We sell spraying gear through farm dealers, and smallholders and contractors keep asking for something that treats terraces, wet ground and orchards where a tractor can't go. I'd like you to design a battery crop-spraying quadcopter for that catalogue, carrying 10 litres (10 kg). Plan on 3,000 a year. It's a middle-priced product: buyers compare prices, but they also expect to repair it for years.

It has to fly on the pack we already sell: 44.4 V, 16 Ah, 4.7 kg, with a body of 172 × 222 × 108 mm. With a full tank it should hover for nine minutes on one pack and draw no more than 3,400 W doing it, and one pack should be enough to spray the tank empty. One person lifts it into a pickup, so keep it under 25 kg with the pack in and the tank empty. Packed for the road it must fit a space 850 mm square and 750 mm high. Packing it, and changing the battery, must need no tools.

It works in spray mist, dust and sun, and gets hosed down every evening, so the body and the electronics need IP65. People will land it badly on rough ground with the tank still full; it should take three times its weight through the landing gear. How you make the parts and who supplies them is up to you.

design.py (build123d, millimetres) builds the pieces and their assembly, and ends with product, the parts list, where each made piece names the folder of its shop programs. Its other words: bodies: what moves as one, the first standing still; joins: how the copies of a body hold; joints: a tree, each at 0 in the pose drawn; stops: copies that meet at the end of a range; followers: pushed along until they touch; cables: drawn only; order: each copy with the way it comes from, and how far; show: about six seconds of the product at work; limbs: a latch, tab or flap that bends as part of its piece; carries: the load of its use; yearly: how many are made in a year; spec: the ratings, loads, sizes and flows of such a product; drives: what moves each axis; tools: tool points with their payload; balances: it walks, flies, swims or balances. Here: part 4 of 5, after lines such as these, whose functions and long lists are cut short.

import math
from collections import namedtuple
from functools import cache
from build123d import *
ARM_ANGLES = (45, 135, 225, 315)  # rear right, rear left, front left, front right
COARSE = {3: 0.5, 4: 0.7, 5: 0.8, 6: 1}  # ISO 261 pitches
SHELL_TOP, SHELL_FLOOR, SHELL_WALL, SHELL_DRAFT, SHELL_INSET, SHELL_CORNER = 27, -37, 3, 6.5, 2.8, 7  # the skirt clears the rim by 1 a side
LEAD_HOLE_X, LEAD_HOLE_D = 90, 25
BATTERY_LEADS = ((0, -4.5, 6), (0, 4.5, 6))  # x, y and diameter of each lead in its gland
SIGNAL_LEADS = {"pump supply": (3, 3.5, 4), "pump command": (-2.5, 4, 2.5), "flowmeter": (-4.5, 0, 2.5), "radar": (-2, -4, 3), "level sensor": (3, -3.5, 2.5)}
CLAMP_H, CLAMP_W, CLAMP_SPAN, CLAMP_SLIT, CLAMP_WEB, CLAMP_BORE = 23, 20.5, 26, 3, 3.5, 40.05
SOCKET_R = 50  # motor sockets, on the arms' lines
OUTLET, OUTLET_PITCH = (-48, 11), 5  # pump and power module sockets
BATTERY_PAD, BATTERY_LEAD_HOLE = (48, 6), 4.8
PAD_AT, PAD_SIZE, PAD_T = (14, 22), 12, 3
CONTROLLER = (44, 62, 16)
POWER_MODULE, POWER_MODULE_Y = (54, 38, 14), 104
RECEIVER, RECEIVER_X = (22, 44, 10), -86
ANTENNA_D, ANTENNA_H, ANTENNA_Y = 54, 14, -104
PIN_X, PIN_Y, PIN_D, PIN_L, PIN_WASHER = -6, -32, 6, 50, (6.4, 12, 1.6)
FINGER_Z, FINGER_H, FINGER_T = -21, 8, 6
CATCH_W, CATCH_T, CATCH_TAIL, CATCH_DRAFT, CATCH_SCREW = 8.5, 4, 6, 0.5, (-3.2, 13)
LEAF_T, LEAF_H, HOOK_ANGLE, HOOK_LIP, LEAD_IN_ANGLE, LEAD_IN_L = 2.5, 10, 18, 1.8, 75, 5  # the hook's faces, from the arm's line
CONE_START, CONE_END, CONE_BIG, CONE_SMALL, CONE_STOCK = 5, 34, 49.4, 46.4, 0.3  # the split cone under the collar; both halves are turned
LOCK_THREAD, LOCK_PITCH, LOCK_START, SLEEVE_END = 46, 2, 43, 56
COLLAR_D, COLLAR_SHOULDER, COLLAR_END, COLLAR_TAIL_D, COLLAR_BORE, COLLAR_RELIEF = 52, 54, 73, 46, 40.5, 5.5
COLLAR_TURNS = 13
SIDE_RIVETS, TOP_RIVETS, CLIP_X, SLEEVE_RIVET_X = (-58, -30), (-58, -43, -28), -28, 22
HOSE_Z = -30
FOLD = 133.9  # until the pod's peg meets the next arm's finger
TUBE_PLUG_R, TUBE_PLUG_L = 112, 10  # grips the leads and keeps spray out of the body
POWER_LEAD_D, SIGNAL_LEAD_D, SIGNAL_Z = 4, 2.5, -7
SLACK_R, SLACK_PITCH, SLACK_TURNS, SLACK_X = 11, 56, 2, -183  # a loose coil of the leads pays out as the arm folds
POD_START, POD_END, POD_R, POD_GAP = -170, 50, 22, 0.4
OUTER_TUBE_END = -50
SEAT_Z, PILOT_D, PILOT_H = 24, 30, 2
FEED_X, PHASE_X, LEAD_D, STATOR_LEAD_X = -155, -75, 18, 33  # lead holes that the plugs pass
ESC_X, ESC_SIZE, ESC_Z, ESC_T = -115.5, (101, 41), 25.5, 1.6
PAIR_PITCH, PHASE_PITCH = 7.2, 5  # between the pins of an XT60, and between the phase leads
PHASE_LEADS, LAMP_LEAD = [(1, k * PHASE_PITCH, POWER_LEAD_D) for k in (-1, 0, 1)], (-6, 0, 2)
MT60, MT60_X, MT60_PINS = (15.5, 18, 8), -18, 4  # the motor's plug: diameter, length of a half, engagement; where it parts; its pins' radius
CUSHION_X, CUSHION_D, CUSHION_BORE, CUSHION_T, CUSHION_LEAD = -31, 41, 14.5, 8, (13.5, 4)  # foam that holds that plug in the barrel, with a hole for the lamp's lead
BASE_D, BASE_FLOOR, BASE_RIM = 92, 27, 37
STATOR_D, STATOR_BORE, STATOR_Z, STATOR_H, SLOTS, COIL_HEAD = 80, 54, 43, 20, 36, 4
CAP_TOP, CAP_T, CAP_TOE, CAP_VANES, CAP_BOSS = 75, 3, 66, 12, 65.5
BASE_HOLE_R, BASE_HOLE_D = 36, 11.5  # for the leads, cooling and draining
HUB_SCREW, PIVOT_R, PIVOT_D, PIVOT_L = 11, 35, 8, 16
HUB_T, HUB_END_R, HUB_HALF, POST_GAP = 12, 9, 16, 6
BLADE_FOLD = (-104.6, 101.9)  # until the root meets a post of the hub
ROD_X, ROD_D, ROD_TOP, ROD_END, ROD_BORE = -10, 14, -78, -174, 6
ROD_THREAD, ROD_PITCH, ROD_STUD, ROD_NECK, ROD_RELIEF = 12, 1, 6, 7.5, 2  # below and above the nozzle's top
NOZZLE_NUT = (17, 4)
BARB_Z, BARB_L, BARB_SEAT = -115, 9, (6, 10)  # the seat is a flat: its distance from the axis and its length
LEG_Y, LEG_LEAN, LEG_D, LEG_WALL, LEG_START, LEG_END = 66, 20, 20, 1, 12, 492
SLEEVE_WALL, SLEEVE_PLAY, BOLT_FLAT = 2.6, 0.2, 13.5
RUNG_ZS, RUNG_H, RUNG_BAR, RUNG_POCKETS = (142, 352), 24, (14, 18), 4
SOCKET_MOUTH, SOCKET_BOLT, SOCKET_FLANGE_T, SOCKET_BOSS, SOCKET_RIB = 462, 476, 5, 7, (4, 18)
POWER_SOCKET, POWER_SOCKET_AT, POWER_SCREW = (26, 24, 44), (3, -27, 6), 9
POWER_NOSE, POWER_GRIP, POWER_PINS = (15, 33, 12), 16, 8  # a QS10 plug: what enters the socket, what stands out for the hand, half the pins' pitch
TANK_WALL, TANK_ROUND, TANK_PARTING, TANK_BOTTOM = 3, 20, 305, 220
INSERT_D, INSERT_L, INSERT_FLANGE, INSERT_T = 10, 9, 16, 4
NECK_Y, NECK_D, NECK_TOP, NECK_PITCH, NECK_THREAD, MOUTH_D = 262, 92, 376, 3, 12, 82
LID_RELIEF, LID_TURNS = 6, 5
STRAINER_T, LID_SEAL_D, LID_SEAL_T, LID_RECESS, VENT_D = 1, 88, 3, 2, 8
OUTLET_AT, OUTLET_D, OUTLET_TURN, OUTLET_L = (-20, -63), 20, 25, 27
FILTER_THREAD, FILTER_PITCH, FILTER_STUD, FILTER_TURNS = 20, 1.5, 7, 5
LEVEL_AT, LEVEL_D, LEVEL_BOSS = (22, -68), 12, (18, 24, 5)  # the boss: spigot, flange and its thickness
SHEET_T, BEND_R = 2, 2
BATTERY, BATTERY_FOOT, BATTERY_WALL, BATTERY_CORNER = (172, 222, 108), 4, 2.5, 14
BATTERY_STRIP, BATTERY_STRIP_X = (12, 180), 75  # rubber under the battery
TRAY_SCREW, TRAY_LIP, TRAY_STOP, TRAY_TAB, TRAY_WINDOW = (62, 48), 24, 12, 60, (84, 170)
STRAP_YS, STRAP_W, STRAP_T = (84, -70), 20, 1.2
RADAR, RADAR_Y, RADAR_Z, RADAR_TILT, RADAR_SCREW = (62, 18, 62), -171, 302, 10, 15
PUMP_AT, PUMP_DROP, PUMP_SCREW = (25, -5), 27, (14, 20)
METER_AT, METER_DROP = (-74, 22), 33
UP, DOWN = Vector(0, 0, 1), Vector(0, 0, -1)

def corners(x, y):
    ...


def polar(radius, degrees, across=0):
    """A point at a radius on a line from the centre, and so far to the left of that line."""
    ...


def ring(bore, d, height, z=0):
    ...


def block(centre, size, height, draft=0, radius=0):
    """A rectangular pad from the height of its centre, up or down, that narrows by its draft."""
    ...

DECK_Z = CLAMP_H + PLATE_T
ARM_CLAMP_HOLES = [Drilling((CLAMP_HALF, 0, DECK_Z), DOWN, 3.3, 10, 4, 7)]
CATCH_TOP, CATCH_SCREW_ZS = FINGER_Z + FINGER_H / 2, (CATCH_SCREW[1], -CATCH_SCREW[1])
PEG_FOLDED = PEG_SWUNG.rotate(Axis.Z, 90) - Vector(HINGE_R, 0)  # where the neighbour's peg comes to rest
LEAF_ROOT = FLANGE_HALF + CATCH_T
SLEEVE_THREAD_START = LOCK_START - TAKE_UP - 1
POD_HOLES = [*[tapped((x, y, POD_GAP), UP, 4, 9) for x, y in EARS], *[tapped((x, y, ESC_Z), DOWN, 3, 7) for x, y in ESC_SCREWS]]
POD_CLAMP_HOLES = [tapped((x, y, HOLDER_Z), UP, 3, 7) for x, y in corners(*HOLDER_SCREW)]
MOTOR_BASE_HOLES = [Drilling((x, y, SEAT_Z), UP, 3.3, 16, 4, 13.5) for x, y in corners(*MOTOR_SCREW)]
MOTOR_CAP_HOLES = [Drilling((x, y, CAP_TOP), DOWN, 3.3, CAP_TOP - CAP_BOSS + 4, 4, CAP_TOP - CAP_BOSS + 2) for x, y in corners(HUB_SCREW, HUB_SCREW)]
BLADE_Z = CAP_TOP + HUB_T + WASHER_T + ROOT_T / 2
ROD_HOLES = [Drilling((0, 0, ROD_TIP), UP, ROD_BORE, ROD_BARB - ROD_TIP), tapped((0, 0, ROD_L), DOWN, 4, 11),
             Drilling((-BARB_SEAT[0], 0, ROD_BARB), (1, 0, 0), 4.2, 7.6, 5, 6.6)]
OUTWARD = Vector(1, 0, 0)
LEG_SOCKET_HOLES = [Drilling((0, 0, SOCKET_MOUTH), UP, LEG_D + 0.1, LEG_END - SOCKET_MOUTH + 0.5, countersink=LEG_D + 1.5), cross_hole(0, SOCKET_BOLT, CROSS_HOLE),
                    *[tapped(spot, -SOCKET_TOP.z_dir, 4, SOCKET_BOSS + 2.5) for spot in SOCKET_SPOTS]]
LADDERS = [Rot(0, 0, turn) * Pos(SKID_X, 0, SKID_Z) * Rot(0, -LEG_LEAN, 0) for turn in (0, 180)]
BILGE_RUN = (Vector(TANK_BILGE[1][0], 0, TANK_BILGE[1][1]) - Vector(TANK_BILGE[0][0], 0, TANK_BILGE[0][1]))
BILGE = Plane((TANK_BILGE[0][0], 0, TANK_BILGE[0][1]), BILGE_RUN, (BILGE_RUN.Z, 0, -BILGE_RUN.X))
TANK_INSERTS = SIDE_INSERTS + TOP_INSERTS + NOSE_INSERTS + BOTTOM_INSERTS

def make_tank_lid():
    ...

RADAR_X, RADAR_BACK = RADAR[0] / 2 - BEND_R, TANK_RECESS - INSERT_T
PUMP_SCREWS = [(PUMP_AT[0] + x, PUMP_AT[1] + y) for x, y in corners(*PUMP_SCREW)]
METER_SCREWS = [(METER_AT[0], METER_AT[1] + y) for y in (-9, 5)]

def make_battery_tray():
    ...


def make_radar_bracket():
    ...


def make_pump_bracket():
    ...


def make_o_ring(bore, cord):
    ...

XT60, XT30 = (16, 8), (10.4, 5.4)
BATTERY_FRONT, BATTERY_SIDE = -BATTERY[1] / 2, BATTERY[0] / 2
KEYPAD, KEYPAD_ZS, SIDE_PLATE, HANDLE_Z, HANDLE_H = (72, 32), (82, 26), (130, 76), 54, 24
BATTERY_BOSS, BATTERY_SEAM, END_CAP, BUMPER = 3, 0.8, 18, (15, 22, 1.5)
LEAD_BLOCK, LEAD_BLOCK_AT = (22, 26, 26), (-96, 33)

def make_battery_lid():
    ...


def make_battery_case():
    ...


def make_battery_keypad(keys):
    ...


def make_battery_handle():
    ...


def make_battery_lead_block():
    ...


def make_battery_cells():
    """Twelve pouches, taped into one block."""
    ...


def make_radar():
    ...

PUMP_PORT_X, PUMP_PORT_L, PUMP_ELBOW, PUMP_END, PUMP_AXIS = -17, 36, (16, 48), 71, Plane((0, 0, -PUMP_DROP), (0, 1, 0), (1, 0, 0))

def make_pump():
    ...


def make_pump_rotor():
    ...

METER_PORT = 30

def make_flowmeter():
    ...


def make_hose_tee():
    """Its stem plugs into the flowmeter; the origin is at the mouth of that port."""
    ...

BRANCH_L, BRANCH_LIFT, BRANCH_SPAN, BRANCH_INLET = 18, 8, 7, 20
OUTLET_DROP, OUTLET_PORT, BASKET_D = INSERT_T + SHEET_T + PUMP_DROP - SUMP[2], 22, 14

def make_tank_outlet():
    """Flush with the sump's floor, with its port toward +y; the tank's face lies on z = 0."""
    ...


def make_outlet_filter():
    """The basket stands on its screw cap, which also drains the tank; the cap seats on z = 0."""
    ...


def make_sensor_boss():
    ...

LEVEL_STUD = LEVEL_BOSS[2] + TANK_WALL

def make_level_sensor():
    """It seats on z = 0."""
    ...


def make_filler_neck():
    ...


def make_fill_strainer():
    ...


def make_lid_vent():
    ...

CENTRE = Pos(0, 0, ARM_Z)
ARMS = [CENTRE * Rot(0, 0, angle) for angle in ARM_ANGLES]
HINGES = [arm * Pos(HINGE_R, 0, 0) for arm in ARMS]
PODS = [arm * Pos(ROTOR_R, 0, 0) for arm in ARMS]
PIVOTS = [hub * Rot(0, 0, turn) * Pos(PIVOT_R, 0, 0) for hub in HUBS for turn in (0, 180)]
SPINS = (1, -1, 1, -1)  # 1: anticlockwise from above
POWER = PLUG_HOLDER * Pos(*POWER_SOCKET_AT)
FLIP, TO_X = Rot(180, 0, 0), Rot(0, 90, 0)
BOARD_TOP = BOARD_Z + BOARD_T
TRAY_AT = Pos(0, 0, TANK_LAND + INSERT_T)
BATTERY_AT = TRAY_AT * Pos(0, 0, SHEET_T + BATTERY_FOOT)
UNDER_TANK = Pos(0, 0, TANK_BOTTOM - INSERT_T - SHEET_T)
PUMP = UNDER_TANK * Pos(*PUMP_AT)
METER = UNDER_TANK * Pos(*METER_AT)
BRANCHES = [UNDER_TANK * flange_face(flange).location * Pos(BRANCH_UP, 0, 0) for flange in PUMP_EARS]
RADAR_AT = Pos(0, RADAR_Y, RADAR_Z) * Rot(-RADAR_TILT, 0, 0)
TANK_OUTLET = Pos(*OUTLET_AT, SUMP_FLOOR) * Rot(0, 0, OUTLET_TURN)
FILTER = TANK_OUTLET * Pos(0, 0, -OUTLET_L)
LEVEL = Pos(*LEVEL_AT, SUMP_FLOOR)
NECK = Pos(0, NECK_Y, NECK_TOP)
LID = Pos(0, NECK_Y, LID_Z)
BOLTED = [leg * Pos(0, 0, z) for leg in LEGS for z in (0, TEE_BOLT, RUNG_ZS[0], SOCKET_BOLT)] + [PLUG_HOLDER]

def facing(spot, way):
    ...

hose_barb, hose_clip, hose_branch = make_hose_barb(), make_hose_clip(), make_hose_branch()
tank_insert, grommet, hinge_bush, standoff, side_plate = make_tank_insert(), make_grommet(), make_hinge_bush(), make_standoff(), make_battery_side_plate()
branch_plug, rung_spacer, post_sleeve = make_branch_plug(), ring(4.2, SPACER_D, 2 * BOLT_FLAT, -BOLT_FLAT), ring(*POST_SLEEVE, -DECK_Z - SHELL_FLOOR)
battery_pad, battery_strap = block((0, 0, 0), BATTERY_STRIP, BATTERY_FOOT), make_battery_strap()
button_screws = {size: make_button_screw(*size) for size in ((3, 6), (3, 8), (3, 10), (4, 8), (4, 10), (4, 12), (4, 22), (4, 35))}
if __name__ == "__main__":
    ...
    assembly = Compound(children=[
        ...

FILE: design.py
        NECK * make_filler_neck(),  # Filler neck-1
        NECK * Pos(0, 0, -STRAINER_T) * make_fill_strainer(),  # Fill strainer-1
        LID * ring(MOUTH_D, LID_SEAL_D, LID_SEAL_T, -LID_SEAL_T),  # Lid seal-1
        LID * make_tank_lid(),  # Tank lid-1
        LID * make_lid_vent(),  # Lid vent-1
        TANK_OUTLET * make_tank_outlet(),  # Tank outlet-1
        FILTER * make_outlet_filter(),  # Outlet filter-1
        FILTER * Pos(0, 0, -0.8) * make_o_ring(FILTER_THREAD, 2),  # Filter ring-1
        LEVEL * make_sensor_boss(),  # Sensor boss-1
        LEVEL * Pos(0, 0, -LEVEL_BOSS[2]) * make_level_sensor(),  # Level sensor-1
        UNDER_TANK * make_pump_bracket(),  # Pump bracket-1
        PUMP * make_pump(),  # Pump-1
        PUMP * make_pump_rotor(),  # Pump rotor-1
        *[UNDER_TANK * Pos(x, y, SHEET_T) * button_screws[4, 8] for x, y in PUMP_SCREWS],  # Pump screw
        METER * make_flowmeter(),  # Flowmeter-1
        METER * Pos(0, METER_PORT, -METER_DROP) * make_hose_tee(),  # Hose tee-1
        *[place * hose_branch for place in BRANCHES],  # Hose branch
        *[place * facing((-2, side * BRANCH_INLET, BRANCH_LIFT + 1), (0, side, 0)) * branch_plug for place, side in zip(BRANCHES, (1, -1))],  # Branch plug
        *[place * button_screws[3, 6] for place in [UNDER_TANK * Pos(x, y, SHEET_T) for x, y in METER_SCREWS] + [branch * FLIP * Pos(0, 0, SHEET_T) for branch in BRANCHES]],  # Fitting screw
        Pos(0, RADAR_BACK, RADAR_Z) * Rot(90, 0, 0) * make_radar_bracket(),  # Radar bracket-1
        RADAR_AT * make_radar(),  # Radar-1
        *[facing((side * (RADAR[0] / 2 + SHEET_T), RADAR_Y, RADAR_Z), (side, 0, 0)) * button_screws[4, 8] for side in (1, -1)],  # Radar screw
        TRAY_AT * make_battery_tray(),  # Battery tray-1
        *[TRAY_AT * Pos(side * BATTERY_STRIP_X, 0, SHEET_T) * battery_pad for side in (1, -1)],  # Battery pad
        *[TRAY_AT * Pos(0, y, 0) * battery_strap for y in STRAP_YS],  # Battery strap
        BATTERY_AT * make_battery_case(),  # Battery case-1
        BATTERY_AT * make_battery_lid(),  # Battery lid-1
        BATTERY_AT * Pos(0, 5, BATTERY_WALL) * make_battery_cells(),  # Battery cells-1
        BATTERY_AT * Pos(0, BATTERY_FRONT + BATTERY_WALL + 1, BATTERY[2] / 2) * Rot(-90, 0, 0) * block((0, 0, 0), (110, 80), 6, radius=4),  # Battery monitor-1
        BATTERY_AT * Pos(0, BATTERY_FRONT - BATTERY_BOSS, KEYPAD_ZS[0]) * make_battery_keypad(True),  # Battery keypad-1
        BATTERY_AT * Pos(0, BATTERY_FRONT - BATTERY_BOSS, KEYPAD_ZS[1]) * make_battery_keypad(False),  # Battery port cover-1
        *[BATTERY_AT * Rot(0, 0, turn) * Pos(BATTERY_SIDE - 0.6, 0, BATTERY[2] / 2) * side_plate for turn in (0, 180)],  # Battery side plate
        BATTERY_AT * make_battery_handle(),  # Battery handle-1
        BATTERY_AT * make_battery_lead_block(),  # Battery lead block-1
    ])


# ---- The product
def spot(place, x=0, y=0, z=0):
    return [round(v, 2) for v in (place * Pos(x, y, z)).position]


def way(place, x=0, y=0, z=0):
    return [round(v, 4) for v in ((place * Pos(x, y, z)).position - place.position).normalized()]


def copies(name, count, first=1):
    return [f"{name}-{k}" for k in range(first, first + count)]


def share(k, *names):
    """The copies that belong to arm, leg or ladder k; a name comes with how many each has, if more than one."""
    named = [name if isinstance(name, tuple) else (name, 1) for name in names]
    return [copy for name, each in named for copy in copies(name, each, k * each + 1)]


def thread(male, d, pitch, start, end):
    return {"male": male, "d": d, "pitch": pitch, "from": list(start), "to": list(end)}


def tapping(size, at, along, depth):
    return thread(False, size, COARSE[size], Vector(at), Vector(at) + Vector(along) * depth)


def tappings(holes, most=99):
    return [tapping(hole.tap, hole.at, hole.along, min(hole.tap_depth, most)) for hole in holes if hole.tap]


def made(folder, material, finish, **more):
    return {"folder": folder, "material": material, "finish": finish, **more}


def bought(name, material, finish, grams, **more):
    return {"bought": name, "material": material, "finish": finish, "grams": grams, **more}


def standard(name, finish="#202022 stainless steel"):
    return {"bought": name, "finish": finish}


def locked(name, finish="#202022 stainless steel"):
    """A standard screw that no lock nut holds against the rotors' shaking."""
    return standard(f"{name} with locking patch", finish)


NYLON, ACETAL, DIE_CAST, BAR, HARD_TUBE, SHEET = "PA6-GF30", "acetal (POM)", "aluminium A380", "aluminium 6061-T6", "aluminium 7075-T6", "aluminium 5052-H32"
BLACK, WHITE, TEAL, YELLOW = "#222224 plastic", "#f4f4f4 plastic", "#2f7686 plastic", "#e8b418 plastic"
PAINTED, ANODISED, RUBBER = "#1c1c1e paint", "#202022 anodised", "black rubber"
MOTOR = "frameless outrunner motor set 8120, 100 KV, 36 slots, 42 magnets, 44.4 V, 60 A peak"
PACK = "lithium-polymer battery 12S 44.4 V 16 Ah, 15C (30C for 10 s), in a hard case, with fuse, protection board and thermistor"
NOZZLE = "spray nozzle with anti-drip valve, strainer, quarter-turn cap and 110-01 flat fan tip"
PUMP_UNIT = "diaphragm pump with brushless motor and driver, 48 V 60 W, 5 l/min, 4.8 bar, brass M4 inserts"
STRAINER = "spin-weld tank outlet for 12 mm hose, with a 50 mesh basket on a screw cap"
SEALING_WASHER = "nylon sealing washer 3 x 5.6 x 0.5"
RIVET = "blind rivet 4 x 8, dome, aluminium, grip 3 to 5"

PIECES = {
    "Lower shell": made("lower_shell", NYLON, BLACK),
    "Canopy": made("canopy", "ASA", WHITE),
    "Canopy gasket": made("canopy_gasket", "foam", RUBBER),
    "Cover gasket": made("cover_gasket", "foam", RUBBER),
    "Plug cushion": made("plug_cushion", "foam", RUBBER),
    "Battery gland": made("battery_gland", "rubber EPDM", RUBBER),
    "Signal gland": made("signal_gland", "rubber EPDM", RUBBER),
    "Feed gland": made("feed_gland", "rubber EPDM", RUBBER),
    "Phase gland": made("phase_gland", "rubber EPDM", RUBBER),
    "Lower plate": made("lower_plate", BAR, ANODISED),
    "Upper plate": made("upper_plate", BAR, ANODISED),
    "Arm clamp": made("arm_clamp", BAR, ANODISED, threads=tappings(ARM_CLAMP_HOLES, DECK_Z - CLAMP_BORE / 2)),
    "Arm seal": made("arm_seal", "rubber EPDM", RUBBER),
    "Distribution board": made("distribution_board", "FR4", BLACK),
    "Inner tube": made("inner_tube", HARD_TUBE, ANODISED),
    "Tube plug": made("tube_plug", "rubber EPDM", RUBBER),
    "Outer tube": made("outer_tube", HARD_TUBE, ANODISED),
    "Hinge root": made("hinge_root", NYLON, BLACK),
    "Arm catch": made("arm_catch", ACETAL, BLACK),
    "Hinge sleeve": made("hinge_sleeve", NYLON, BLACK, threads=[thread(True, LOCK_THREAD, LOCK_PITCH, (SLEEVE_THREAD_START, 0, 0), (SLEEVE_END, 0, 0))]),
    "Lock collar": made("lock_collar", HARD_TUBE, ANODISED, threads=[thread(False, LOCK_THREAD, LOCK_PITCH, (0, 0, LOCK_START), (0, 0, SLEEVE_END - 1))]),
    "Pod": made("pod", DIE_CAST, PAINTED, threads=tappings(POD_HOLES)),
    "Pod clamp": made("pod_clamp", DIE_CAST, PAINTED, threads=tappings(POD_CLAMP_HOLES)),
    "Controller board": made("controller_board", "FR4", "green plastic"),
    "Controller cover": made("controller_cover", NYLON, BLACK),
    "Lamp lens": made("lamp_lens", "PC", "clear"),
    "Motor base": made("motor_base", DIE_CAST, PAINTED, threads=tappings(MOTOR_BASE_HOLES, BASE_RIM - 1 - SEAT_Z)),
    "Bearing spacer": made("bearing_spacer", BAR, "aluminium"),
    "Inner spacer": made("inner_spacer", BAR, "aluminium"),
    "Motor shaft": made("motor_shaft", "stainless steel 420", "stainless steel"),
    "Motor cap": made("motor_cap", DIE_CAST, PAINTED, threads=tappings(MOTOR_CAP_HOLES, CAP_TOP - CAP_BOSS)),
    "Rotor yoke": made("rotor_yoke", "mild steel S235", PAINTED),
    "Hub": made("hub", BAR, ANODISED, threads=[tapping(6, (x, 0, HUB_T), DOWN, HUB_T) for x in (PIVOT_R, -PIVOT_R)]),
    "Hub bridge": made("hub_bridge", BAR, ANODISED),
    "Blade CCW": made("blade_ccw", "PBT-GF30", "#333336 plastic"),
    "Blade CW": made("blade_cw", "PBT-GF30", "#333336 plastic"),
    "Rod holder": made("rod_holder", NYLON, BLACK),
    "Drop rod": made("drop_rod", ACETAL, BLACK, threads=[thread(True, ROD_THREAD, ROD_PITCH, (0, 0, ROD_NECK - ROD_RELIEF), (0, 0, -ROD_STUD)), *tappings(ROD_HOLES)]),
    "Skid": made("skid", HARD_TUBE, ANODISED),
    "Leg": made("leg", HARD_TUBE, ANODISED),
    "Skid foot": made("skid_foot", "rubber EPDM", RUBBER),
    "Skid tee": made("skid_tee", NYLON, BLACK),
    "Rung": made("rung", NYLON, BLACK),
    "Leg socket": made("leg_socket", DIE_CAST, PAINTED, threads=tappings(LEG_SOCKET_HOLES[:4], SOCKET_BOSS) + tappings(LEG_SOCKET_HOLES[4:])),
    "Plug holder": made("plug_holder", NYLON, BLACK),
    "Tank": made("tank", "HDPE", WHITE),
    "Tank lid": made("tank_lid", "PP", BLACK, threads=[thread(False, NECK_D, NECK_PITCH, (0, 0, -LID_RELIEF), (0, 0, -LID_RELIEF - NECK_THREAD))]),
    "Battery tray": made("battery_tray", SHEET, ANODISED),
    "Radar bracket": made("radar_bracket", SHEET, ANODISED),
    "Pump bracket": made("pump_bracket", SHEET, ANODISED),
    "Stator core": bought(MOTOR, "electrical steel", "steel", 215),
    "Stator winding": bought(MOTOR, "copper", "copper", 125),
    "Rotor magnets": bought(MOTOR, "NdFeB", "nickel", 68),
    "Bearing outer ring": {"bought": "BEARING 6001"},
    "Bearing inner ring": {"bought": "BEARING 6001"},
    "Bore circlip": bought("bore circlip DIN 472 28 x 1.2, groove 29.4 x 1.3, stainless", "stainless spring steel", "stainless steel", 1.8, flexible=True),
    "Shaft circlip": bought("shaft circlip DIN 471 12 x 1, groove 11.5 x 1.1, stainless", "stainless spring steel", "stainless steel", 0.5, flexible=True),
    "Shim": bought("shim ring DIN 988 12 x 18 x 0.5", "steel", "steel", 0.55),
    "Blade screw": bought("shoulder screw 8 x 16, M6, ISO 7379, stainless, with locking patch", "stainless steel 304", "#202022 stainless steel", 13.5,
                          threads=[thread(True, 6, 1, (0, 0, -2), (0, 0, -11))]),
    "Blade washer": standard("NYLON M8", BLACK),
    "Wave washer": standard("DIN137 M8", "stainless steel"),
    "Blade bush": bought("wrapped composite bush 8 x 10 x 8, stainless back", "stainless steel 304 lined with PTFE", "stainless steel", 1.6),
    "Hinge pin": bought("shoulder screw 6 x 50, M5, ISO 7379, stainless", "stainless steel 304", "stainless steel", 14.7,
                        threads=[thread(True, 5, 0.8, (0, 0, -2), (0, 0, -9.5))]),
    "Hinge washer": standard("ISO7089 M6", "brass"),
    "Catch screw": standard("TAPPING 2.9x9.5", "stainless steel"),
    "Collar ring": {"bought": "ORING 40x1.5", "material": "rubber EPDM", "finish": RUBBER},
    "Arm key screw": bought("set screw with dog point M4 x 8, ISO 4028, stainless, with locking patch", "stainless steel 304", "stainless steel", 0.6,
                            threads=[thread(True, 4, 0.7, (0, 0, 6), (0, 0, 0))]),
    "Hinge nut": standard("ISO10511 M5", "stainless steel"),
    "Hinge bush": bought("flanged plain bush 6 x 8 x 8, flange 12, plastic", "filled pa6 with solid lubricant", "dark grey plastic", 0.3),
    "Side rivet": bought(RIVET, "aluminium AlMg3.5", "aluminium", 0.7, set=True),
    "Top rivet": bought(RIVET, "aluminium AlMg3.5", ANODISED, 0.7, set=True),
    "Sleeve rivet": bought("blind rivet 4 x 8, countersunk, aluminium, grip 3 to 5", "aluminium AlMg3.5", "aluminium", 0.7, set=True),
    "Hose clip": bought("barbed push-in hose clip for 6 mm hose", "PA6", BLACK, 0.5),
    "Canopy screw": locked("ISO4762 M3x25"),
    "Canopy side screw": locked("ISO4762 M3x20"),
    "Canopy washer": bought(SEALING_WASHER, "PA6", BLACK, 0.01),
    "Cover washer": bought(SEALING_WASHER, "PA6", BLACK, 0.01),
    "Rung spacer": bought("spacer tube 6 x 4.2 x 27", "aluminium", ANODISED, 1.1),
    "Post spacer": bought("spacer tube 8 x 4.3 x 12", "aluminium", "aluminium", 1.2),
    "Nozzle ring": {"bought": "ORING 9x1.5", "material": "rubber FKM", "finish": RUBBER},
    "Nozzle nut": bought("thin nut M12x1, hexagon 17, 4 thick, plastic", "PA6-GF30", BLACK, 0.7, threads=[thread(False, ROD_THREAD, ROD_PITCH, (0, 0, 0), (0, 0, NOZZLE_NUT[1]))]),
    "Branch plug": bought("blanking plug for a push-in fitting", "PBT", BLACK, 0.6),
    "Battery pad": bought("self-adhesive rubber strip 12 x 180 x 4", "rubber EPDM", RUBBER, 10),
    "Cover screw": locked("ISO4762 M3x10"),
    "Pod screw": locked("ISO4762 M4x20"),
    "Hub screw": locked("ISO4762 M4x35"),
    "Motor screw": locked("ISO4762 M4x40"),
    "Clamp bolt": locked("ISO4762 M4x55", "stainless steel"),
    "Leg socket bolt": locked("ISO4762 M4x70", "stainless steel"),
    "Fitting screw": locked("ISO7380 M3x6", "stainless steel"),
    "Board screw": locked("ISO7380 M3x8", "stainless steel"),
    "Power socket screw": locked("ISO7380 M3x8"),
    "Holder screw": locked("ISO7380 M3x10"),
    "Pump screw": locked("ISO7380 M4x8", "stainless steel"),
    "Radar screw": locked("ISO7380 M4x8"),
    "Rod screw": locked("ISO7380 M4x12", "stainless steel"),
    "Bracket screw": locked("ISO7380 M4x10", "stainless steel"),
    "Leg socket screw": locked("ISO7380 M4x22", "stainless steel"),
    "Cross bolt": standard("ISO7380 M4x35"),
    "Tank bolt": locked("ISO7380 M4x35"),
    "Cross nut": standard("ISO10511 M4"),
    "Clamp nut": {"bought": "CLINCH M4"},
    "Canopy nut": {"bought": "CLINCH M3"},
    "Standoff": {"bought": "STANDOFF M3x8"},
    "Tank insert": bought("spin-weld tank boss with a blind stainless M4 insert", "HDPE", WHITE, 3,
                          threads=[tapping(4, (0, 0, INSERT_T), DOWN, INSERT_L + INSERT_T - 2)]),
    "Grommet": bought("rubber grommet for a 25 mm hole, 25 x 19, 2 mm panel", "rubber", RUBBER, 2.99, flexible=True),
    "Lead sleeve": bought("flanged rubber cable sleeve for an 18 mm hole", "rubber EPDM", RUBBER, 0.4),
    "Base sleeve": bought("flanged rubber cable sleeve for an 11.5 mm hole", "rubber EPDM", RUBBER, 0.2),
    "Vent membrane": bought("self-adhesive ePTFE vent membrane 56 x 29", "ePTFE on polyester", "#101010 plastic", 0.4),
    "Heat pad": bought("self-adhesive silicone thermal pad 44 x 16 x 1.5, 5 W/mK", "silicone", "grey rubber", 2),
    "Damping pad": bought("self-adhesive damping foam pad 12 x 12 x 3", "foam", "grey rubber", 0.2),
    "Lamp module": bought("LED navigation lamp module 12 V 1 W", "aluminium", "#55565a paint", 6),
    "Motor socket": bought("XT60 board socket, 60 A", "PA6", YELLOW, 3.5),
    "Motor plug": bought("XT60 plug, 60 A", "PA6", YELLOW, 3.5),
    "Phase socket": bought("MT60 three-pole socket, 60 A", "PA6", YELLOW, 5.5),
    "Phase plug": bought("MT60 three-pole plug, 60 A", "PA6", YELLOW, 4.5),
    "Outlet socket": bought("XT30 board socket, 15 A", "PA6", YELLOW, 1),
    "Outlet plug": bought("XT30 plug, 15 A", "PA6", YELLOW, 1),
    "Power socket": bought("QS10 anti-spark panel socket, 10 mm contacts, 180 A, 400 A peak", "PA6", BLACK, 48,
                           threads=[tapping(3, (POWER_SOCKET[0] / 2, 0, z - POWER_SOCKET_AT[2]), -OUTWARD, 5.2) for z in (POWER_SCREW, -POWER_SCREW)]),
    "Power plug": bought("QS10 anti-spark plug, 10 mm contacts, 180 A, 400 A peak", "PA6", YELLOW, 34),
    "Flight controller": bought("agricultural flight controller 5 V 3 W with gyroscopes, accelerometers, barometer, motor-failure stop and flight boundary", "aluminium", "aluminium", 85),
    "Power module": bought("power module, 12S in, 5 V and 12 V 3 A out, fused", "aluminium", ANODISED, 42),
    "Receiver": bought("2.4 GHz radio receiver 5 V", "ABS", BLACK, 16),
    "Satellite unit": bought("satellite receiver with compass 5 V", "ABS", BLACK, 45),
    "Radar": bought("obstacle radar 24 GHz, 12 V 2 W, IP67", "PC", "#2a2a2c plastic", 95,
                    threads=[tapping(4, (side * RADAR[0] / 2, 0, 0), (-side, 0, 0), 8) for side in (1, -1)]),
    "Pump": bought(PUMP_UNIT, NYLON, BLACK, 290, threads=[tapping(4, (x, y, 0), DOWN, 8) for x, y in corners(*PUMP_SCREW)]),
    "Pump rotor": bought(PUMP_UNIT, "steel", "steel", 90),
    "Flowmeter": bought("turbine flowmeter 0.2 to 6 l/min, 5 V, 8 mm push-in ports, brass M3 inserts", ACETAL, BLACK, 40,
                        threads=[tapping(3, (0, y - METER_AT[1], 0), DOWN, 7) for _, y in METER_SCREWS]),
    "Hose tee": bought("push-in stem tee, 8 mm hose", "PBT", BLACK, 9),
    "Hose branch": bought("push-in branch elbow, 8 mm to two 6 mm hoses, with a brass M3 insert", "PBT", "#2a2a5a plastic", 14, threads=[tapping(3, (0, 0, 0), UP, 5)]),
    "Hose barb": bought("hose barb M5 for 4 mm bore, thread coated with sealant", "stainless steel 316", "blackened steel", 1.5,
                        threads=[thread(True, 5, 0.8, (0, 0, 0), (0, 0, -3.5))]),
    "Tank outlet": bought(STRAINER, "HDPE", BLACK, 9, threads=[thread(False, FILTER_THREAD, FILTER_PITCH, (0, 0, -OUTLET_L), (0, 0, 1 + FILTER_STUD - OUTLET_L))]),
    "Outlet filter": bought(STRAINER, "PP", BLACK, 7, threads=[thread(True, FILTER_THREAD, FILTER_PITCH, (0, 0, 0), (0, 0, FILTER_STUD))]),
    "Filter ring": {"bought": "ORING 20x2", "material": "rubber FKM", "finish": RUBBER},
    "Sensor boss": bought("spin-weld tank boss, M12 x 1 through", "HDPE", WHITE, 2, threads=[thread(False, LEVEL_D, 1, (0, 0, -LEVEL_BOSS[2]), (0, 0, TANK_WALL))]),
    "Level sensor": bought("optical empty-tank sensor 5 V, M12 x 1, thread coated with sealant", "PPSU", BLACK, 7, threads=[thread(True, LEVEL_D, 1, (0, 0, 0), (0, 0, LEVEL_STUD))]),
    "Filler neck": bought("spin-weld filler neck, thread 92 x 3", "HDPE", WHITE, 45, threads=[thread(True, NECK_D, NECK_PITCH, (0, 0, -1), (0, 0, -NECK_THREAD - 5))]),
    "Fill strainer": bought("basket strainer for an 82 mm filler", "PP", WHITE, 18),
    "Lid seal": bought("flat sealing ring 82 x 88 x 3", "rubber EPDM", RUBBER, 3),
    "Lid vent": bought("snap-in rubber breather valve for an 8 mm hole", "rubber EPDM", RUBBER, 1),
    "Nozzle body": bought(NOZZLE, ACETAL, BLACK, 24, threads=[thread(False, ROD_THREAD, ROD_PITCH, (0, 0, 0), (0, 0, -ROD_STUD - ROD_PITCH))]),
    "Nozzle cap": bought(NOZZLE, ACETAL, "#f0242e plastic", 7),
    "Nozzle tip": bought(NOZZLE, ACETAL, "#f0242e plastic", 1),
    "Battery strap": bought("hook-and-loop battery strap 20 mm", "fabric", "#3a3a3a plastic", 14, flexible=True),
    "Battery case": bought(PACK, "PC-ABS V0", "#8c8c8e plastic", 350),
    "Battery lid": bought(PACK, "PC-ABS V0", "#8c8c8e plastic", 100),
    "Battery cells": bought(PACK, "lithium pouch cells", "aluminium", 4020),
    "Battery monitor": bought(PACK, "FR4", "green plastic", 80),
    "Battery keypad": bought(PACK, "PC", TEAL, 4),
    "Battery port cover": bought(PACK, "PC", TEAL, 3),
    "Battery side plate": bought(PACK, "aluminium", "#2f7686 paint", 21),
    "Battery handle": bought(PACK, "TPU", "#4a4a4c plastic", 12),
    "Battery lead block": bought(PACK, "PC-ABS V0", BLACK, 85),
}


def blades(k):
    return share(k // 2, ("Blade CCW" if SPINS[k] > 0 else "Blade CW", 2))


SHELL_GLANDS = ["Battery gland-1", "Signal gland-1"]
BODIES, JOINTS, STOPS, DRIVES, LIMBS, FOLLOWERS = {"frame": ["Lower shell-1"]}, [], [], [], [], []
JOINS = [*[[nut, "Lower plate-1", "press"] for nut in copies("Clamp nut", 8) + copies("Standoff", 4)],
         *[[nut, "Upper plate-1", "press"] for nut in copies("Canopy nut", 8)],
         *[[grommet, "Lower plate-1", "snap"] for grommet in copies("Grommet", 2)], *[[bung, "Lower shell-1", "press"] for bung in SHELL_GLANDS],
         *[[socket, "Distribution board-1", "solder"] for socket in copies("Motor socket", 4) + copies("Outlet socket", 2)],
         *[[f"Skid foot-{n + 1}", f"Skid-{n // 2 + 1}", "press"] for n in range(4)],
         *[[fitting, "Tank-1", "weld"] for fitting in (*copies("Tank insert", len(TANK_INSERTS)), "Tank outlet-1", "Sensor boss-1", "Filler neck-1")],
         ["Fill strainer-1", "Filler neck-1", "rests"], ["Lid vent-1", "Tank lid-1", "snap"], ["Lid seal-1", "Tank lid-1", "press"],
         # Self-adhesive, like the heat pads and the covers' gaskets; the three units sit on hook-and-loop tape and lift off
         *[[part, "Lower shell-1", "glue"] for part in ("Vent membrane-1", "Canopy gasket-1")],
         *[[pad, "Battery tray-1", "glue"] for pad in copies("Battery pad", 2)],
         *[[pad, other, "glue"] for pad in copies("Damping pad", 4) for other in ("Distribution board-1", "Flight controller-1")],
         *[[unit, "Upper plate-1", "glue"] for unit in ("Power module-1", "Receiver-1", "Satellite unit-1")],
         # The plugs hold by their sprung contacts and the fittings by their collets, and all come off by hand
         *[[f"{kind} plug-{n}", f"{kind} socket-{n}", "press"] for kind, count in (("Motor", 4), ("Phase", 4), ("Outlet", 2), ("Power", 1)) for n in range(1, count + 1)],
         *[[f"Branch plug-{n}", f"Hose branch-{n}", "press"] for n in (1, 2)], ["Hose tee-1", "Flowmeter-1", "press"],
         # The battery comes as one closed unit, however its maker joins it
         ["Battery lid-1", "Battery case-1", "weld"],
         *[[part, "Battery case-1", "glue"] for part in ("Battery cells-1", "Battery monitor-1", "Battery keypad-1", "Battery port cover-1", "Battery handle-1",
                                                         "Battery lead block-1", *copies("Battery side plate", 2))],
         # Each strap is drawn tight through its buckle and closes by hook and loop
         *[[strap, held, "tie"] for strap in copies("Battery strap", 2) for held in ("Battery case-1", "Battery tray-1")]]

for k, (hinge, place) in enumerate(zip(HINGES, PODS)):
    n, neighbour = k + 1, (k - 1) % 4 + 1
    BODIES[f"outer arm {n}"] = share(k, "Hinge sleeve", ("Hinge bush", 2), "Sleeve rivet", "Outer tube", "Pod", "Pod clamp", ("Pod screw", 4), ("Motor screw", 4),
                                     "Heat pad", "Controller board", "Controller cover", ("Cover screw", 4),
                                     "Lamp lens", "Lamp module", "Feed gland", "Phase gland", "Lead sleeve", "Cover gasket", ("Cover washer", 4), "Nozzle ring", "Nozzle nut",
                                     "Phase socket", "Phase plug", "Plug cushion", "Base sleeve", "Motor base", "Stator core", "Stator winding",
                                     ("Bearing outer ring", 2), "Bearing spacer", "Bore circlip", "Rod holder", ("Holder screw", 4), "Drop rod", "Rod screw", "Hose barb",
                                     "Nozzle body", "Nozzle cap", "Nozzle tip")
    BODIES[f"collar {n}"] = share(k, "Lock collar", "Collar ring")
    BODIES[f"rotor {n}"] = share(k, "Motor shaft", ("Bearing inner ring", 2), "Inner spacer", "Shim", "Shaft circlip", "Motor cap", "Rotor yoke", "Rotor magnets", "Hub", "Hub bridge",
                                 ("Hub screw", 4), ("Blade screw", 2), ("Blade washer", 4), ("Wave washer", 2))
    JOINTS += [{"name": f"fold {n}", "type": "hinge", "on": "frame", "moves": f"outer arm {n}", "at": spot(hinge, PIN_X, PIN_Y), "axis": [0, 0, -1], "range": [0, FOLD],
                "after": {f"lock {n}": 360 * COLLAR_TURNS}, "holds_by": [f"Arm catch-{neighbour}", f"Pod clamp-{n}"]},
               # The collar leaves its thread after seven turns, and is slid the rest of the way; the tube keeps it captive
               {"name": f"lock {n}", "type": "screw", "on": f"outer arm {n}", "moves": f"collar {n}", "at": spot(hinge, CONE_END), "axis": way(hinge, 1),
                "pitch": LOCK_PITCH, "range": [0, 360 * COLLAR_TURNS], "comes_out": True, "holds_by": share(k, "Collar ring", "Outer tube")},
               {"name": f"spin {n}", "type": "hinge", "on": f"outer arm {n}", "moves": f"rotor {n}", "at": spot(place, z=STATOR_Z), "axis": [0, 0, SPINS[k]]}]
    STOPS += [{"joint": f"fold {n}", "at": 0, "between": share(k, "Outer tube", "Hinge root")},
              {"joint": f"fold {n}", "at": FOLD, "between": [f"Pod clamp-{n}", f"Hinge root-{neighbour}"]}]
    LIMBS.append({"name": f"catch {n}", "of": f"Arm catch-{n}", "box": [[-CATCH_W - 2, LEAF_ROOT + 1, CATCH_TOP - LEAF_H - 1], [CATCH_W, PEG_FOLDED.Y + 15, CATCH_TOP + 1]],
                  "at": spot(hinge, LEAF_T / 2 - CATCH_W, LEAF_ROOT + 1, FINGER_Z), "axis": [0, 0, 1], "range": [0, 3.3]})
    FOLLOWERS.append({"joint": f"catch {neighbour}", "between": [f"Arm catch-{neighbour}", f"Pod clamp-{n}"], "toward": -1})
    DRIVES.append({"joint": f"spin {n}", "by": share(k, "Stator core", "Rotor magnets"), "rated": 2.8, "peak": 5.5, "speed": 22200})
    for side, blade, pivot, bush, washer in zip("ab", blades(k), PIVOTS[2 * k:], share(k, ("Blade bush", 2)), share(k, ("Blade washer", 4))[1::2]):
        BODIES[f"blade {n}{side}"] = [blade, bush]
        JOINS.append([bush, blade, "press"])
        JOINTS.append({"name": f"pivot {n}{side}", "type": "hinge", "on": f"rotor {n}", "moves": f"blade {n}{side}", "at": spot(pivot, z=BLADE_Z),
                       "axis": [0, 0, SPINS[k]], "range": list(BLADE_FOLD), "holds_by": [washer, blade]})
        STOPS += [{"joint": f"pivot {n}{side}", "at": end, "between": [blade, f"Hub-{n}"]} for end in BLADE_FOLD]
    # The hose clip's one barb draws it against the root through the tube's wall
    JOINS += [[*share(k, a, b), how] for a, b, how in (("Arm seal", "Inner tube", "press"), ("Hose clip", "Inner tube", "snap"), ("Hose clip", "Hinge root", "snap"),
                                                       ("Tube plug", "Inner tube", "press"), ("Base sleeve", "Motor base", "press"), ("Inner tube", "Hinge root", "glue"),
                                                       ("Outer tube", "Hinge sleeve", "glue"), ("Heat pad", "Pod", "glue"), ("Cover gasket", "Pod", "glue"),
                                                       ("Lamp module", "Lamp lens", "glue"), ("Stator core", "Motor base", "glue"), ("Motor shaft", "Motor cap", "press"),
                                                       ("Rotor yoke", "Motor cap", "glue"), ("Rotor magnets", "Rotor yoke", "glue"),
                                                       ("Bore circlip", "Motor base", "snap"), ("Shaft circlip", "Motor shaft", "snap"))]
    # The bearings are a light push fit, drawn at their nominal sizes; shoulder, spacer and circlips locate them
    JOINS += [[copy, f"{seat}-{n}", "press"] for name, seat in (("Hinge bush", "Hinge sleeve"), ("Bearing outer ring", "Motor base"),
                                                                ("Bearing inner ring", "Motor shaft")) for copy in share(k, (name, 2))]
    JOINS += [[sleeve, f"Pod-{n}", "press"] for sleeve in share(k, "Feed gland", "Phase gland", "Lead sleeve")]
    JOINS.append([*share(k, "Arm clamp", "Inner tube"), "clamp"])
    JOINS += [[*share(k, half, "Outer tube"), "clamp"] for half in ("Pod", "Pod clamp")]
    JOINS += [[*share(k, "Lamp lens", "Pod"), "glue"], [*share(k, "Plug cushion", "Phase socket"), "press"]]  # the clamp comes off without the lens
BODIES["pump rotor"], BODIES["lid"], BODIES["filter"] = ["Pump rotor-1"], ["Tank lid-1", "Lid seal-1", "Lid vent-1"], ["Outlet filter-1", "Filter ring-1"]
JOINTS += [{"name": "pump", "type": "hinge", "on": "frame", "moves": "pump rotor", "at": spot(PUMP, 40, 0, -PUMP_DROP), "axis": [1, 0, 0]},
           {"name": "filler", "type": "screw", "on": "frame", "moves": "lid", "at": spot(NECK), "axis": [0, 0, 1], "pitch": NECK_PITCH, "range": [0, 360 * LID_TURNS],
            "comes_out": True},
           {"name": "drain", "type": "screw", "on": "frame", "moves": "filter", "at": spot(FILTER), "axis": [0, 0, -1], "pitch": FILTER_PITCH, "range": [0, 360 * FILTER_TURNS],
            "comes_out": True}]
DRIVES.append({"joint": "pump", "by": ["Pump-1", "Pump rotor-1"], "rated": 0.15, "peak": 0.3, "speed": 18000})


# ---- Order of assembly
def put(names, side=None, travel=40):
    return {"put": [names] if isinstance(names, str) else names, **({"from": list(side), "travel": travel} if side else {})}


def group(name, *steps):
    return {"group": name, "steps": list(steps)}


def motor_steps(k):
    own = lambda *names: share(k, *names)
    lower, upper = ([f"Bearing outer ring-{2 * k + n}", f"Bearing inner ring-{2 * k + n}"] for n in (1, 2))
    return [group(f"bell {k + 1}", put(own("Motor cap")), put(own("Motor shaft"), UP, 60), put(own("Rotor yoke"), DOWN), put(own("Rotor magnets"), DOWN)),
            group(f"motor {k + 1}", put(own("Motor base")), put(own("Base sleeve"), UP), put(lower, UP), put(own("Bearing spacer"), UP), put(own("Inner spacer"), UP),
                  put(upper, UP), put(own("Bore circlip"), UP), put(own("Stator core", "Stator winding"), UP), put(f"@bell {k + 1}", UP, 60), put(own("Shim"), DOWN),
                  put(own("Shaft circlip"), DOWN))]


def arm_steps(k):
    own, n, arm = lambda *names: share(k, *names), k + 1, ARMS[k]
    out, back, left, right = way(arm, 1), way(arm, -1), way(arm, 0, 1), way(arm, 0, -1)
    bushes, rivets = own(("Hinge bush", 2)), own(("Side rivet", 4))
    return [*motor_steps(k),
            group(f"lamp {n}", put(own("Lamp lens")), put(own("Lamp module"), back, 20)),
            group(f"collar {n}", put(own("Lock collar")), put(own("Collar ring"), out, 20)),
            group(f"pod {n}", put(own("Pod")), put(f"@lamp {n}", out, 20), put(own("Lead sleeve"), UP), put(own("Heat pad"), UP)),
            group(f"phase lead {n}", put(own("Phase socket")), put(own("Plug cushion"), out, 30)),
            group(f"outer arm {n}", put(own("Hinge sleeve")), put(bushes[0], UP), put(bushes[1], DOWN), put(own("Outer tube"), out, 60), put(own("Sleeve rivet"), right)),
            # The sleeve's teeth enter the tongue from the side, so the hinge is pinned before the collar goes on
            group(f"arm {n}", put(own("Hinge root")), put(own("Inner tube"), back, 70), put(rivets[:2], left), put(rivets[2:], right), put(own(("Top rivet", 3)), UP),
                  put(own("Hose clip"), DOWN), put(f"@outer arm {n}", way(arm, *polar(1, -60)), 60),
                  put(own("Hinge washer"), UP), put(own("Hinge pin"), UP, 70), put(own("Hinge nut"), DOWN),
                  # Board and motor come with their leads and plugs; these are threaded and joined while the barrel is still open below
                  put(f"@collar {n}", out, 320), put(f"@pod {n}", UP), put(own("Feed gland", "Phase gland"), UP), put(own("Controller board"), UP),
                  put(f"@motor {n}", UP), put(f"@phase lead {n}", DOWN), put(own("Phase plug"), out, 12),
                  put(own("Pod clamp"), DOWN), put(own(("Pod screw", 4)), DOWN), put(own(("Motor screw", 4)), DOWN, 60),
                  put(own("Cover gasket"), UP), put(own("Controller cover"), UP), put(own(("Cover washer", 4)), UP), put(own(("Cover screw", 4)), UP),
                  put(own("Tube plug"), back), put(own("Arm catch"), back, 15), put(own(("Catch screw", 2)), left))]


def finishing_steps(k):
    own, n = lambda *names: share(k, *names), k + 1
    washers, bushed = own(("Blade washer", 4)), [f"bushed blade {n}{side}" for side in "ab"]
    return [group(f"nozzle {n}", put(own("Nozzle body", "Nozzle cap", "Nozzle tip")), put(own("Nozzle ring"), UP)),
            group(f"drop {n}", put(own("Drop rod")), put(own("Rod holder"), UP), put(own("Rod screw"), UP, 60), put(own("Hose barb"), way(ARMS[k], -1)),
                  put(own("Nozzle nut"), DOWN), put(f"@nozzle {n}", DOWN)),
            put(f"@drop {n}", DOWN), *[{"put": own(("Holder screw", 4))[2 * pair:2 * pair + 2], "path": [[0, 0, -20], [60 * v for v in way(ARMS[k], 0, side)]]}
                                       for pair, side in enumerate((1, -1))],
            *[group(name, put(blade), put(bush, UP)) for name, blade, bush in zip(bushed, blades(k), own(("Blade bush", 2)))],
            # The propeller is stacked upside down on its two screws
            group(f"propeller {n}", put(own("Hub bridge")), put(own(("Blade screw", 2)), UP), put(own(("Wave washer", 2)), DOWN), put(washers[1::2], DOWN),
                  *[put(f"@{name}", DOWN) for name in bushed], put(washers[::2], DOWN), put(own("Hub"), DOWN)),
            put(f"@propeller {n}", UP), put(own(("Hub screw", 4)), UP)]


def ladder_steps(k):
    own, ladder = lambda *names: share(k, *names), LADDERS[k]
    out, inward, up, ends = way(ladder, 1), way(ladder, -1), way(ladder, 0, 0, 1), (way(ladder, 0, 1), way(ladder, 0, -1))
    extra = [] if k else [len(BOLTED)]
    return [group(f"ladder {k + 1}", put(own("Skid")), *[put(tee, end, 200) for tee, end in zip(own(("Skid tee", 2)), ends)],
                  *[put(foot, end, 50) for foot, end in zip(own(("Skid foot", 2)), ends)],
                  put(own(("Leg", 2)), up), *[put(rung, up, 380) for rung in own(("Rung", 2))], *[put("Plug holder-1", up, 80) for _ in extra],
                  put(own(("Leg socket", 2)), up), put(own(("Rung spacer", 4)), out), put(own(("Cross bolt", 8)) + [f"Cross bolt-{n}" for n in extra], out),
                  put(own(("Cross nut", 8)) + [f"Cross nut-{n}" for n in extra], inward),
                  *[step for _ in extra for step in (put("Power socket-1", ends[1]), put(copies("Power socket screw", 2), out))]),
            put(f"@ladder {k + 1}", out, 60), put(own(("Tank bolt", 2)), out)]


FRONT, BACK = (0, -1, 0), (0, 1, 0)
BATTERY_PARTS = ["Battery case-1", "Battery lid-1", "Battery cells-1", "Battery monitor-1", "Battery keypad-1", "Battery port cover-1", *copies("Battery side plate", 2),
                 "Battery handle-1", "Battery lead block-1"]
ORDER = [put("Tank-1"), *[put(f"Tank insert-{k + 1}", seat.z_dir, 20) for k, seat in enumerate(TANK_INSERTS)], put(["Tank outlet-1", "Sensor boss-1"], DOWN),
         put("Filler neck-1", UP), put("Level sensor-1", DOWN), group("filter", put("Outlet filter-1"), put("Filter ring-1", UP)), put("@filter", DOWN),
         group("pump set", put("Pump bracket-1"), put(["Pump-1", "Pump rotor-1"], DOWN), put(copies("Pump screw", 4), UP), put("Flowmeter-1", DOWN),
               put(copies("Fitting screw", 2), UP), put("Hose tee-1", BACK),
               *[step for k, place in enumerate(BRANCHES) for step in (put(f"Hose branch-{k + 1}", way(place, z=1), 10),
                                                                       put(f"Fitting screw-{k + 3}", way(place, z=-1), 10))],
               *[put(f"Branch plug-{k + 1}", way(place, y=1 - 2 * k), 10) for k, place in enumerate(BRANCHES)]),
         put("@pump set", DOWN, 60), put(copies("Bracket screw", 4, 7), DOWN), put("Radar bracket-1", FRONT), put(copies("Bracket screw", 2, 5), FRONT),
         put("Radar-1", FRONT),
         put("Radar screw-1", OUTWARD, 15), put("Radar screw-2", -OUTWARD, 15), put("Battery tray-1", UP, 50), put(copies("Battery pad", 2), UP),
         put(copies("Bracket screw", 4), UP),
         *ladder_steps(0), *ladder_steps(1),
         group("shell", put("Lower shell-1"), put(SHELL_GLANDS, UP, 10), put("Vent membrane-1", BACK, 20),
               *[put(f"Arm seal-{k + 1}", way(arm, 1)) for k, arm in enumerate(ARMS)]), put("@shell", UP), put(copies("Post spacer", 16), UP, 70),
         group("lower deck", put("Lower plate-1"), put(copies("Clamp nut", 8) + copies("Standoff", 4), DOWN, 15), put(copies("Grommet", 2), UP, 10)),
         put("@lower deck", UP, 70), put(copies("Leg socket screw", 8), UP, 80),
         group("board", put("Distribution board-1"), put(copies("Motor socket", 4) + copies("Outlet socket", 2), UP)), put("@board", UP, 60),
         put(copies("Board screw", 4), UP, 60),
         put(copies("Damping pad", 4), UP, 60), put("Flight controller-1", UP, 60), put(copies("Arm clamp", 4), UP, 60),
         group("upper deck", put("Upper plate-1"), put(copies("Canopy nut", 8), DOWN, 10)), put("@upper deck", UP),
         put(copies("Clamp bolt", 8) + copies("Leg socket bolt", 8), UP, 80),  # those at the slits are drawn tight once the arms are in
         *[step for k, arm in enumerate(ARMS) for step in (*arm_steps(k), put(f"@arm {k + 1}", way(arm, 1), 100))], put(copies("Arm key screw", 4), UP),
         put(copies("Motor plug", 4) + copies("Outlet plug", 2), UP, 50),
         put(["Power module-1", "Receiver-1", "Satellite unit-1"], UP),
         put("Canopy gasket-1", UP), put("Canopy-1", UP, 60), put(copies("Canopy washer", 8), UP), put(copies("Canopy screw", 4) + copies("Canopy side screw", 4), UP),
         *[step for k in range(4) for step in finishing_steps(k)],
         put("Fill strainer-1", UP, 70), group("lid", put("Tank lid-1"), put("Lid vent-1", UP), put("Lid seal-1", DOWN)), put("@lid", UP),
         {"put": BATTERY_PARTS, "path": [[0, 0, TRAY_STOP - SHEET_T - BATTERY_FOOT + 2], [0, -260, 0]]}, {"put": copies("Battery strap", 2), "in_place": "tied"},
         put("Power plug-1", FRONT)]


# ---- Leads and hoses
# 44.4 V rail (12S battery, 76 A in hover; the controllers limit it to 240 A, for 10 s): battery, 8 AWG pair, anti-spark plug (the isolator), 8 AWG pair, distribution board.
#   Each motor: XT60 on that board, 12 AWG pair through tube and hinge, its controller board (40 A, limited to 60 A), three 12 AWG phase leads with an MT60
#   in the pod, the stator. No brake, no encoder.
#   Pump (1.3 A): fused XT30 outlet, pump lead. Power module (1 A): fused XT30 outlet, its lead.
# 5 V and 12 V rails (power module, 3 A each): one lead to the flight controller, which feeds and reads receiver, satellite unit, radar, flowmeter and level sensor,
#   and commands the four controller boards and the pump's driver, each by a lead of its own. Each lamp takes 12 V from its controller board, through a fuse.
# A controller board is changed with its leads, whose plugs pass the holes in pod and tube; the small plugs at the units and the lamps aren't drawn
# Stop: the radio disarms the motors through the flight controller, which also stops the other three itself when one fails; pulling the plug cuts everything.
RED, BLACK_LEAD = "red rubber", "black rubber"
X, Y, Z, NX, NY, NZ = (1, 0, 0), (0, 1, 0), (0, 0, 1), (-1, 0, 0), (0, -1, 0), (0, 0, -1)
HERE = Location()


def run(body, place, *points):
    """Points of a cable on one body, each with its heading, given in the frame of a place."""
    return [[body, spot(place, *at), way(place, *heading)] for at, heading in points]


def cable(d, finish, *runs):
    return {"d": d, "finish": finish, "through": [point for part in runs for point in part]}


def up_the_tank(side, y, d):
    """Round the tank's widest line and between its flank and the upper rung; side 0 is the right."""
    mirror_x = 1 - 2 * side
    slope = BILGE.from_local_coords((BILGE_RUN.length - 22, 0, 10))
    gap = -BOLT_FLAT - INSERT_T + 1 + d / 2
    below = run("frame", HERE, ((mirror_x * slope.X, y, slope.Z), (mirror_x * BILGE_RUN.X, 0, BILGE_RUN.Z)))
    return below + run("frame", LADDERS[side], ((gap, mirror_x * y, RUNG_ZS[1] - 14), Z), ((gap, mirror_x * y, RUNG_ZS[1] + 30), Z))


def into_body(lead):
    """Up through the left gland and the lower plate."""
    x, y, _ = SIGNAL_LEADS[lead]
    return run("frame", CENTRE, ((x - LEAD_HOLE_X, y, SHELL_FLOOR - 8), Z), ((x - LEAD_HOLE_X, y, -CLAMP_H + 2), Z))


def slack_coil(hinge, start):
    """A lead's loose turns in the inner tube, from its angle about the arm."""
    points = []
    for quarter in range(4 * SLACK_TURNS + 1):
        y, z = polar(SLACK_R, start + 90 * quarter)
        points.append(((SLACK_X + SLACK_PITCH * quarter / 4, y, z), (SLACK_PITCH / math.tau, -z, y)))
    return run("frame", hinge, *points)


CABLES = []
PLUG_TOP, CONTROLLER_PORT = BOARD_TOP + 2 * XT60[1] + 8, BOARD_TOP + PAD_T + CONTROLLER[2] - 3.2
PORT_X, PORT_PITCH = CONTROLLER[0] / 2 - 1, CONTROLLER[1] / 3.4
for k, (arm, hinge, place) in enumerate(zip(ARMS, HINGES, PODS)):
    outer, (sx, sy) = f"outer arm {k + 1}", (math.copysign(1, v) for v in polar(1, ARM_ANGLES[k]))
    for y, colour in ((PAIR_PITCH / 2, RED), (-PAIR_PITCH / 2, BLACK_LEAD)):
        CABLES.append(cable(POWER_LEAD_D, colour, run("frame", arm, ((SOCKET_R, y, PLUG_TOP), Z), ((SOCKET_R + 13, y, PLUG_TOP + 13), X),
                                                      ((SOCKET_R + 30, y, PLUG_TOP + 4), (1, 0, -1)), ((TUBE_PLUG_R - 2, y, 0), X),
                                                      ((TUBE_PLUG_R + TUBE_PLUG_L + 2, y, 0), X)),
                            slack_coil(hinge, 0 if y > 0 else 180), run("frame", hinge, ((-20, y, 0), X)), run(outer, hinge, ((20, y, 0), X)),
                            run(outer, place, ((FEED_X - 17, y, -2), X), ((FEED_X - 1, y, 14), Z), ((FEED_X - 1, y, ESC_Z), Z))))
    turn = -sx * sy  # the signal lead passes the motor plug on the side of the aircraft's flank
    CABLES.append(cable(SIGNAL_LEAD_D, BLACK_LEAD, run("frame", CENTRE, ((sx * PORT_X, sy * PORT_PITCH, CONTROLLER_PORT), (sx, 0, 0))),
                        run("frame", arm, ((SOCKET_R + 4, turn * 14, 2), X), ((TUBE_PLUG_R - 8, 0, SIGNAL_Z), X), ((TUBE_PLUG_R + TUBE_PLUG_L + 2, 0, SIGNAL_Z), X)),
                        slack_coil(hinge, 270), run("frame", hinge, ((-20, 0, SIGNAL_Z), X)), run(outer, hinge, ((20, 0, SIGNAL_Z), X)),
                        run(outer, place, ((FEED_X - 12, 0, SIGNAL_Z), X), ((FEED_X + 4.5, 0, 10), Z), ((FEED_X + 4.5, 0, ESC_Z), Z))))
    for (_, y, _), angle in zip(PHASE_LEADS, (240, 0, 120)):
        (down, across), (u, v) = polar(MT60_PINS, angle), polar(0.6 * POWER_LEAD_D, angle)
        CABLES += [cable(POWER_LEAD_D, BLACK_LEAD, run(outer, place, ((PHASE_X + 1, y, ESC_Z), NZ), ((PHASE_X + 1, y, 16), NZ), ((PHASE_X + 19, y, -down), X),
                                                       ((MT60_X - MT60[1], across, -down), X))),
                   cable(POWER_LEAD_D, BLACK_LEAD, run(outer, place, ((MT60_X + MT60[1], across, -down), X), ((BASE_HOLE_R + u - 16, across, -down), X),
                                                       ((BASE_HOLE_R + u, v, 16 - down), Z), ((BASE_HOLE_R + u, v, STATOR_Z - COIL_HEAD), Z)))]
    CABLES.append(cable(2, BLACK_LEAD, run(outer, place, ((PHASE_X + LAMP_LEAD[0], 0, ESC_Z), NZ), ((PHASE_X + LAMP_LEAD[0], 0, 12), NZ),
                                           ((OUTER_TUBE_END, 0, -CUSHION_LEAD[0]), X), ((0, 0, -CUSHION_LEAD[0]), X), ((POD_END - 5, 0, -CUSHION_LEAD[0] + 3), X))))
    side = int(sx < 0)
    leg_y = sy * LEG_Y * sx
    CABLES.append(cable(6, BLACK_LEAD, run("frame", BRANCHES[side], ((BRANCH_L, -sx * sy * BRANCH_SPAN, BRANCH_LIFT), X)), up_the_tank(side, sy * 14, 6),
                        run("frame", LADDERS[side], ((4, 0.3 * leg_y, RUNG_ZS[1] + 75), (0.6, 0.2 * sx * sy, 1)), ((28, leg_y, SOCKET_BOLT), (0.1, sx * sy, 0.7))),
                        run("frame", arm, ((215, 0, HOSE_Z), X)), run("frame", hinge, ((CLIP_X - 4, 0, HOSE_Z), X), ((CLIP_X + 4, 0, HOSE_Z), X)),
                        run(outer, hinge, ((COLLAR_END + 30, 0, HOSE_Z), X)),
                        run(outer, place, ((-72, 0, HOSE_Z - 4), X), ((-47, 0, -58), (0.1, 0, -1)), ((-44, 0, -96), (0.05, 0, -1)),
                            ((ROD_X - BARB_SEAT[0] - BARB_L, 0, BARB_Z), X))))
LEAD_LOOP = 26  # the battery's leads stand out in a loop, which leaves the plug free to be pulled
for n, colour, (_, gland_y, _) in zip((1, -1), (RED, BLACK_LEAD), BATTERY_LEADS):
    start = (BATTERY_AT * Pos(BATTERY_SIDE + LEAD_BLOCK[0] / 2, LEAD_BLOCK_AT[0] - LEAD_BLOCK[1] / 2, LEAD_BLOCK_AT[1] + LEAD_BLOCK[2] / 2 + 6 * n)).position
    end = (POWER * Pos(0, -POWER_SOCKET[1] / 2 - POWER_GRIP, POWER_PINS * n)).position
    chord = Vector(end.X - start.X, 0, end.Z - start.Z)
    CABLES.append(cable(6, colour, run("frame", HERE, (start, NY), (Vector(start.X, end.Y - LEAD_LOOP, start.Z) + chord / 2, chord), (end, Y))))
    CABLES.append(cable(6, colour, run("frame", POWER, ((-POWER_SOCKET[0] / 2, 5, 5 * n), NX)), run("frame", HERE, ((BATTERY_SIDE + 11, -60, 430 + 5 * n), Y)),
                        run("frame", CENTRE, ((LEAD_HOLE_X, gland_y, SHELL_FLOOR - 12), Z), ((LEAD_HOLE_X, gland_y, BOARD_TOP), Z),
                            (((LEAD_HOLE_X + BATTERY_PAD[0]) / 2, -5 * n, BOARD_TOP + 24), NX), ((BATTERY_PAD[0], -BATTERY_PAD[1] * n, BOARD_TOP), NZ))))
OUTLET_TOP, PUMP_Z = BOARD_TOP + 2 * XT30[1] + 8, -PUMP_DROP
UNIT_PORT = DECK_Z + 8
CABLES += [
    cable(3, RED, run("frame", CENTRE, ((*OUTLET, OUTLET_TOP), Z), ((-40, 45, UNIT_PORT), Y), ((-15, POWER_MODULE_Y - POWER_MODULE[1] / 2, UNIT_PORT), Y))),
    cable(3, BLACK_LEAD, run("frame", CENTRE, ((5, POWER_MODULE_Y - POWER_MODULE[1] / 2, UNIT_PORT), NY), ((5, 62, 18), NZ), ((5, CONTROLLER[1] / 2, 0), NY))),
    cable(3, BLACK_LEAD, run("frame", CENTRE, ((0, ANTENNA_Y + ANTENNA_D / 2, UNIT_PORT - 3), Y), ((0, -58, 16), NZ), ((0, -CONTROLLER[1] / 2, 0), Y))),
    cable(2, BLACK_LEAD, run("frame", CENTRE, ((RECEIVER_X + RECEIVER[0] / 2 - 1, 0, DECK_Z + RECEIVER[2] - 3.2), X), ((-45, 0, 18), (0.6, 0, -1)),
                             ((-PORT_X, 0, CONTROLLER_PORT), X))),
    cable(4, BLACK_LEAD, run("frame", PUMP, ((PUMP_END - 20, 22, PUMP_Z), Y), ((20, 76, -10), NX)), run("frame", HERE, ((-70, 71, 205), NX)), up_the_tank(1, 50, 4),
          into_body("pump supply"),
          run("frame", CENTRE, ((-70, -4, 18), X), ((OUTLET[0], -OUTLET[1], OUTLET_TOP), NZ))),  # pump supply
    cable(2.5, BLACK_LEAD, run("frame", PUMP, ((PUMP_END - 28, 22, PUMP_Z), Y), ((15, 71, -10), NX)), run("frame", HERE, ((-70, 66, 205), NX)),
          up_the_tank(1, 45, 2.5), into_body("pump command"),
          run("frame", CENTRE, ((-72, 3, -6), X), ((-PORT_X, 5.2, CONTROLLER_PORT - 4), X))),  # pump command
    cable(3, BLACK_LEAD, run("frame", RADAR_AT, ((0, 0, RADAR[2] / 2 + 11), Z), ((-16, -2, RADAR[2] / 2 + 24), NX), ((-44, -4, 22), NZ)),
          run("frame", HERE, ((-48, -178, 268), NZ), ((-82, -162, 241), (-1, 0.9, -0.1)), ((-140, -116, 254), (-1, 1.2, 0.5))),
          up_the_tank(1, -50, 3)[1:], into_body("radar"), run("frame", CENTRE, ((-75, 0, 2), X), ((-PORT_X, 0, CONTROLLER_PORT - 4), X))),  # radar
    cable(2.5, BLACK_LEAD, run("frame", METER, ((0, 0, -METER_DROP - 17), NZ), ((-20, 12, -METER_DROP - 28), NX), ((-42, 18, -10), (-0.5, 0, 1))),
          up_the_tank(1, 40, 2.5), into_body("flowmeter"),
          run("frame", CENTRE, ((-75, 3, -2), X), ((-PORT_X, 2.6, CONTROLLER_PORT - 4), X))),  # flowmeter
    cable(2.5, BLACK_LEAD, run("frame", LEVEL, ((0, 0, -LEVEL_BOSS[2] - 12), NZ), ((0, -11, -LEVEL_BOSS[2] - 21), NY), ((-10, -28, -12), (-1, -0.3, 0.6))),
          run("frame", HERE, ((-50, -96, 200), NX), ((-88, -60, 206), (-1, 0.8, 0.5))), up_the_tank(1, -44, 2.5), into_body("level sensor"),
          run("frame", CENTRE, ((-75, -3, -2), X), ((-PORT_X, -2.6, CONTROLLER_PORT - 4), X))),  # level sensor
    cable(12, BLACK_LEAD, run("frame", TANK_OUTLET, ((0, OUTLET_PORT, -OUTLET_DROP), Y), ((0, OUTLET_PORT + 36, -OUTLET_DROP), Y)),
          run("frame", PUMP, ((PUMP_PORT_X - PUMP_ELBOW[0], PUMP_ELBOW[1], PUMP_Z), X))),  # suction hose
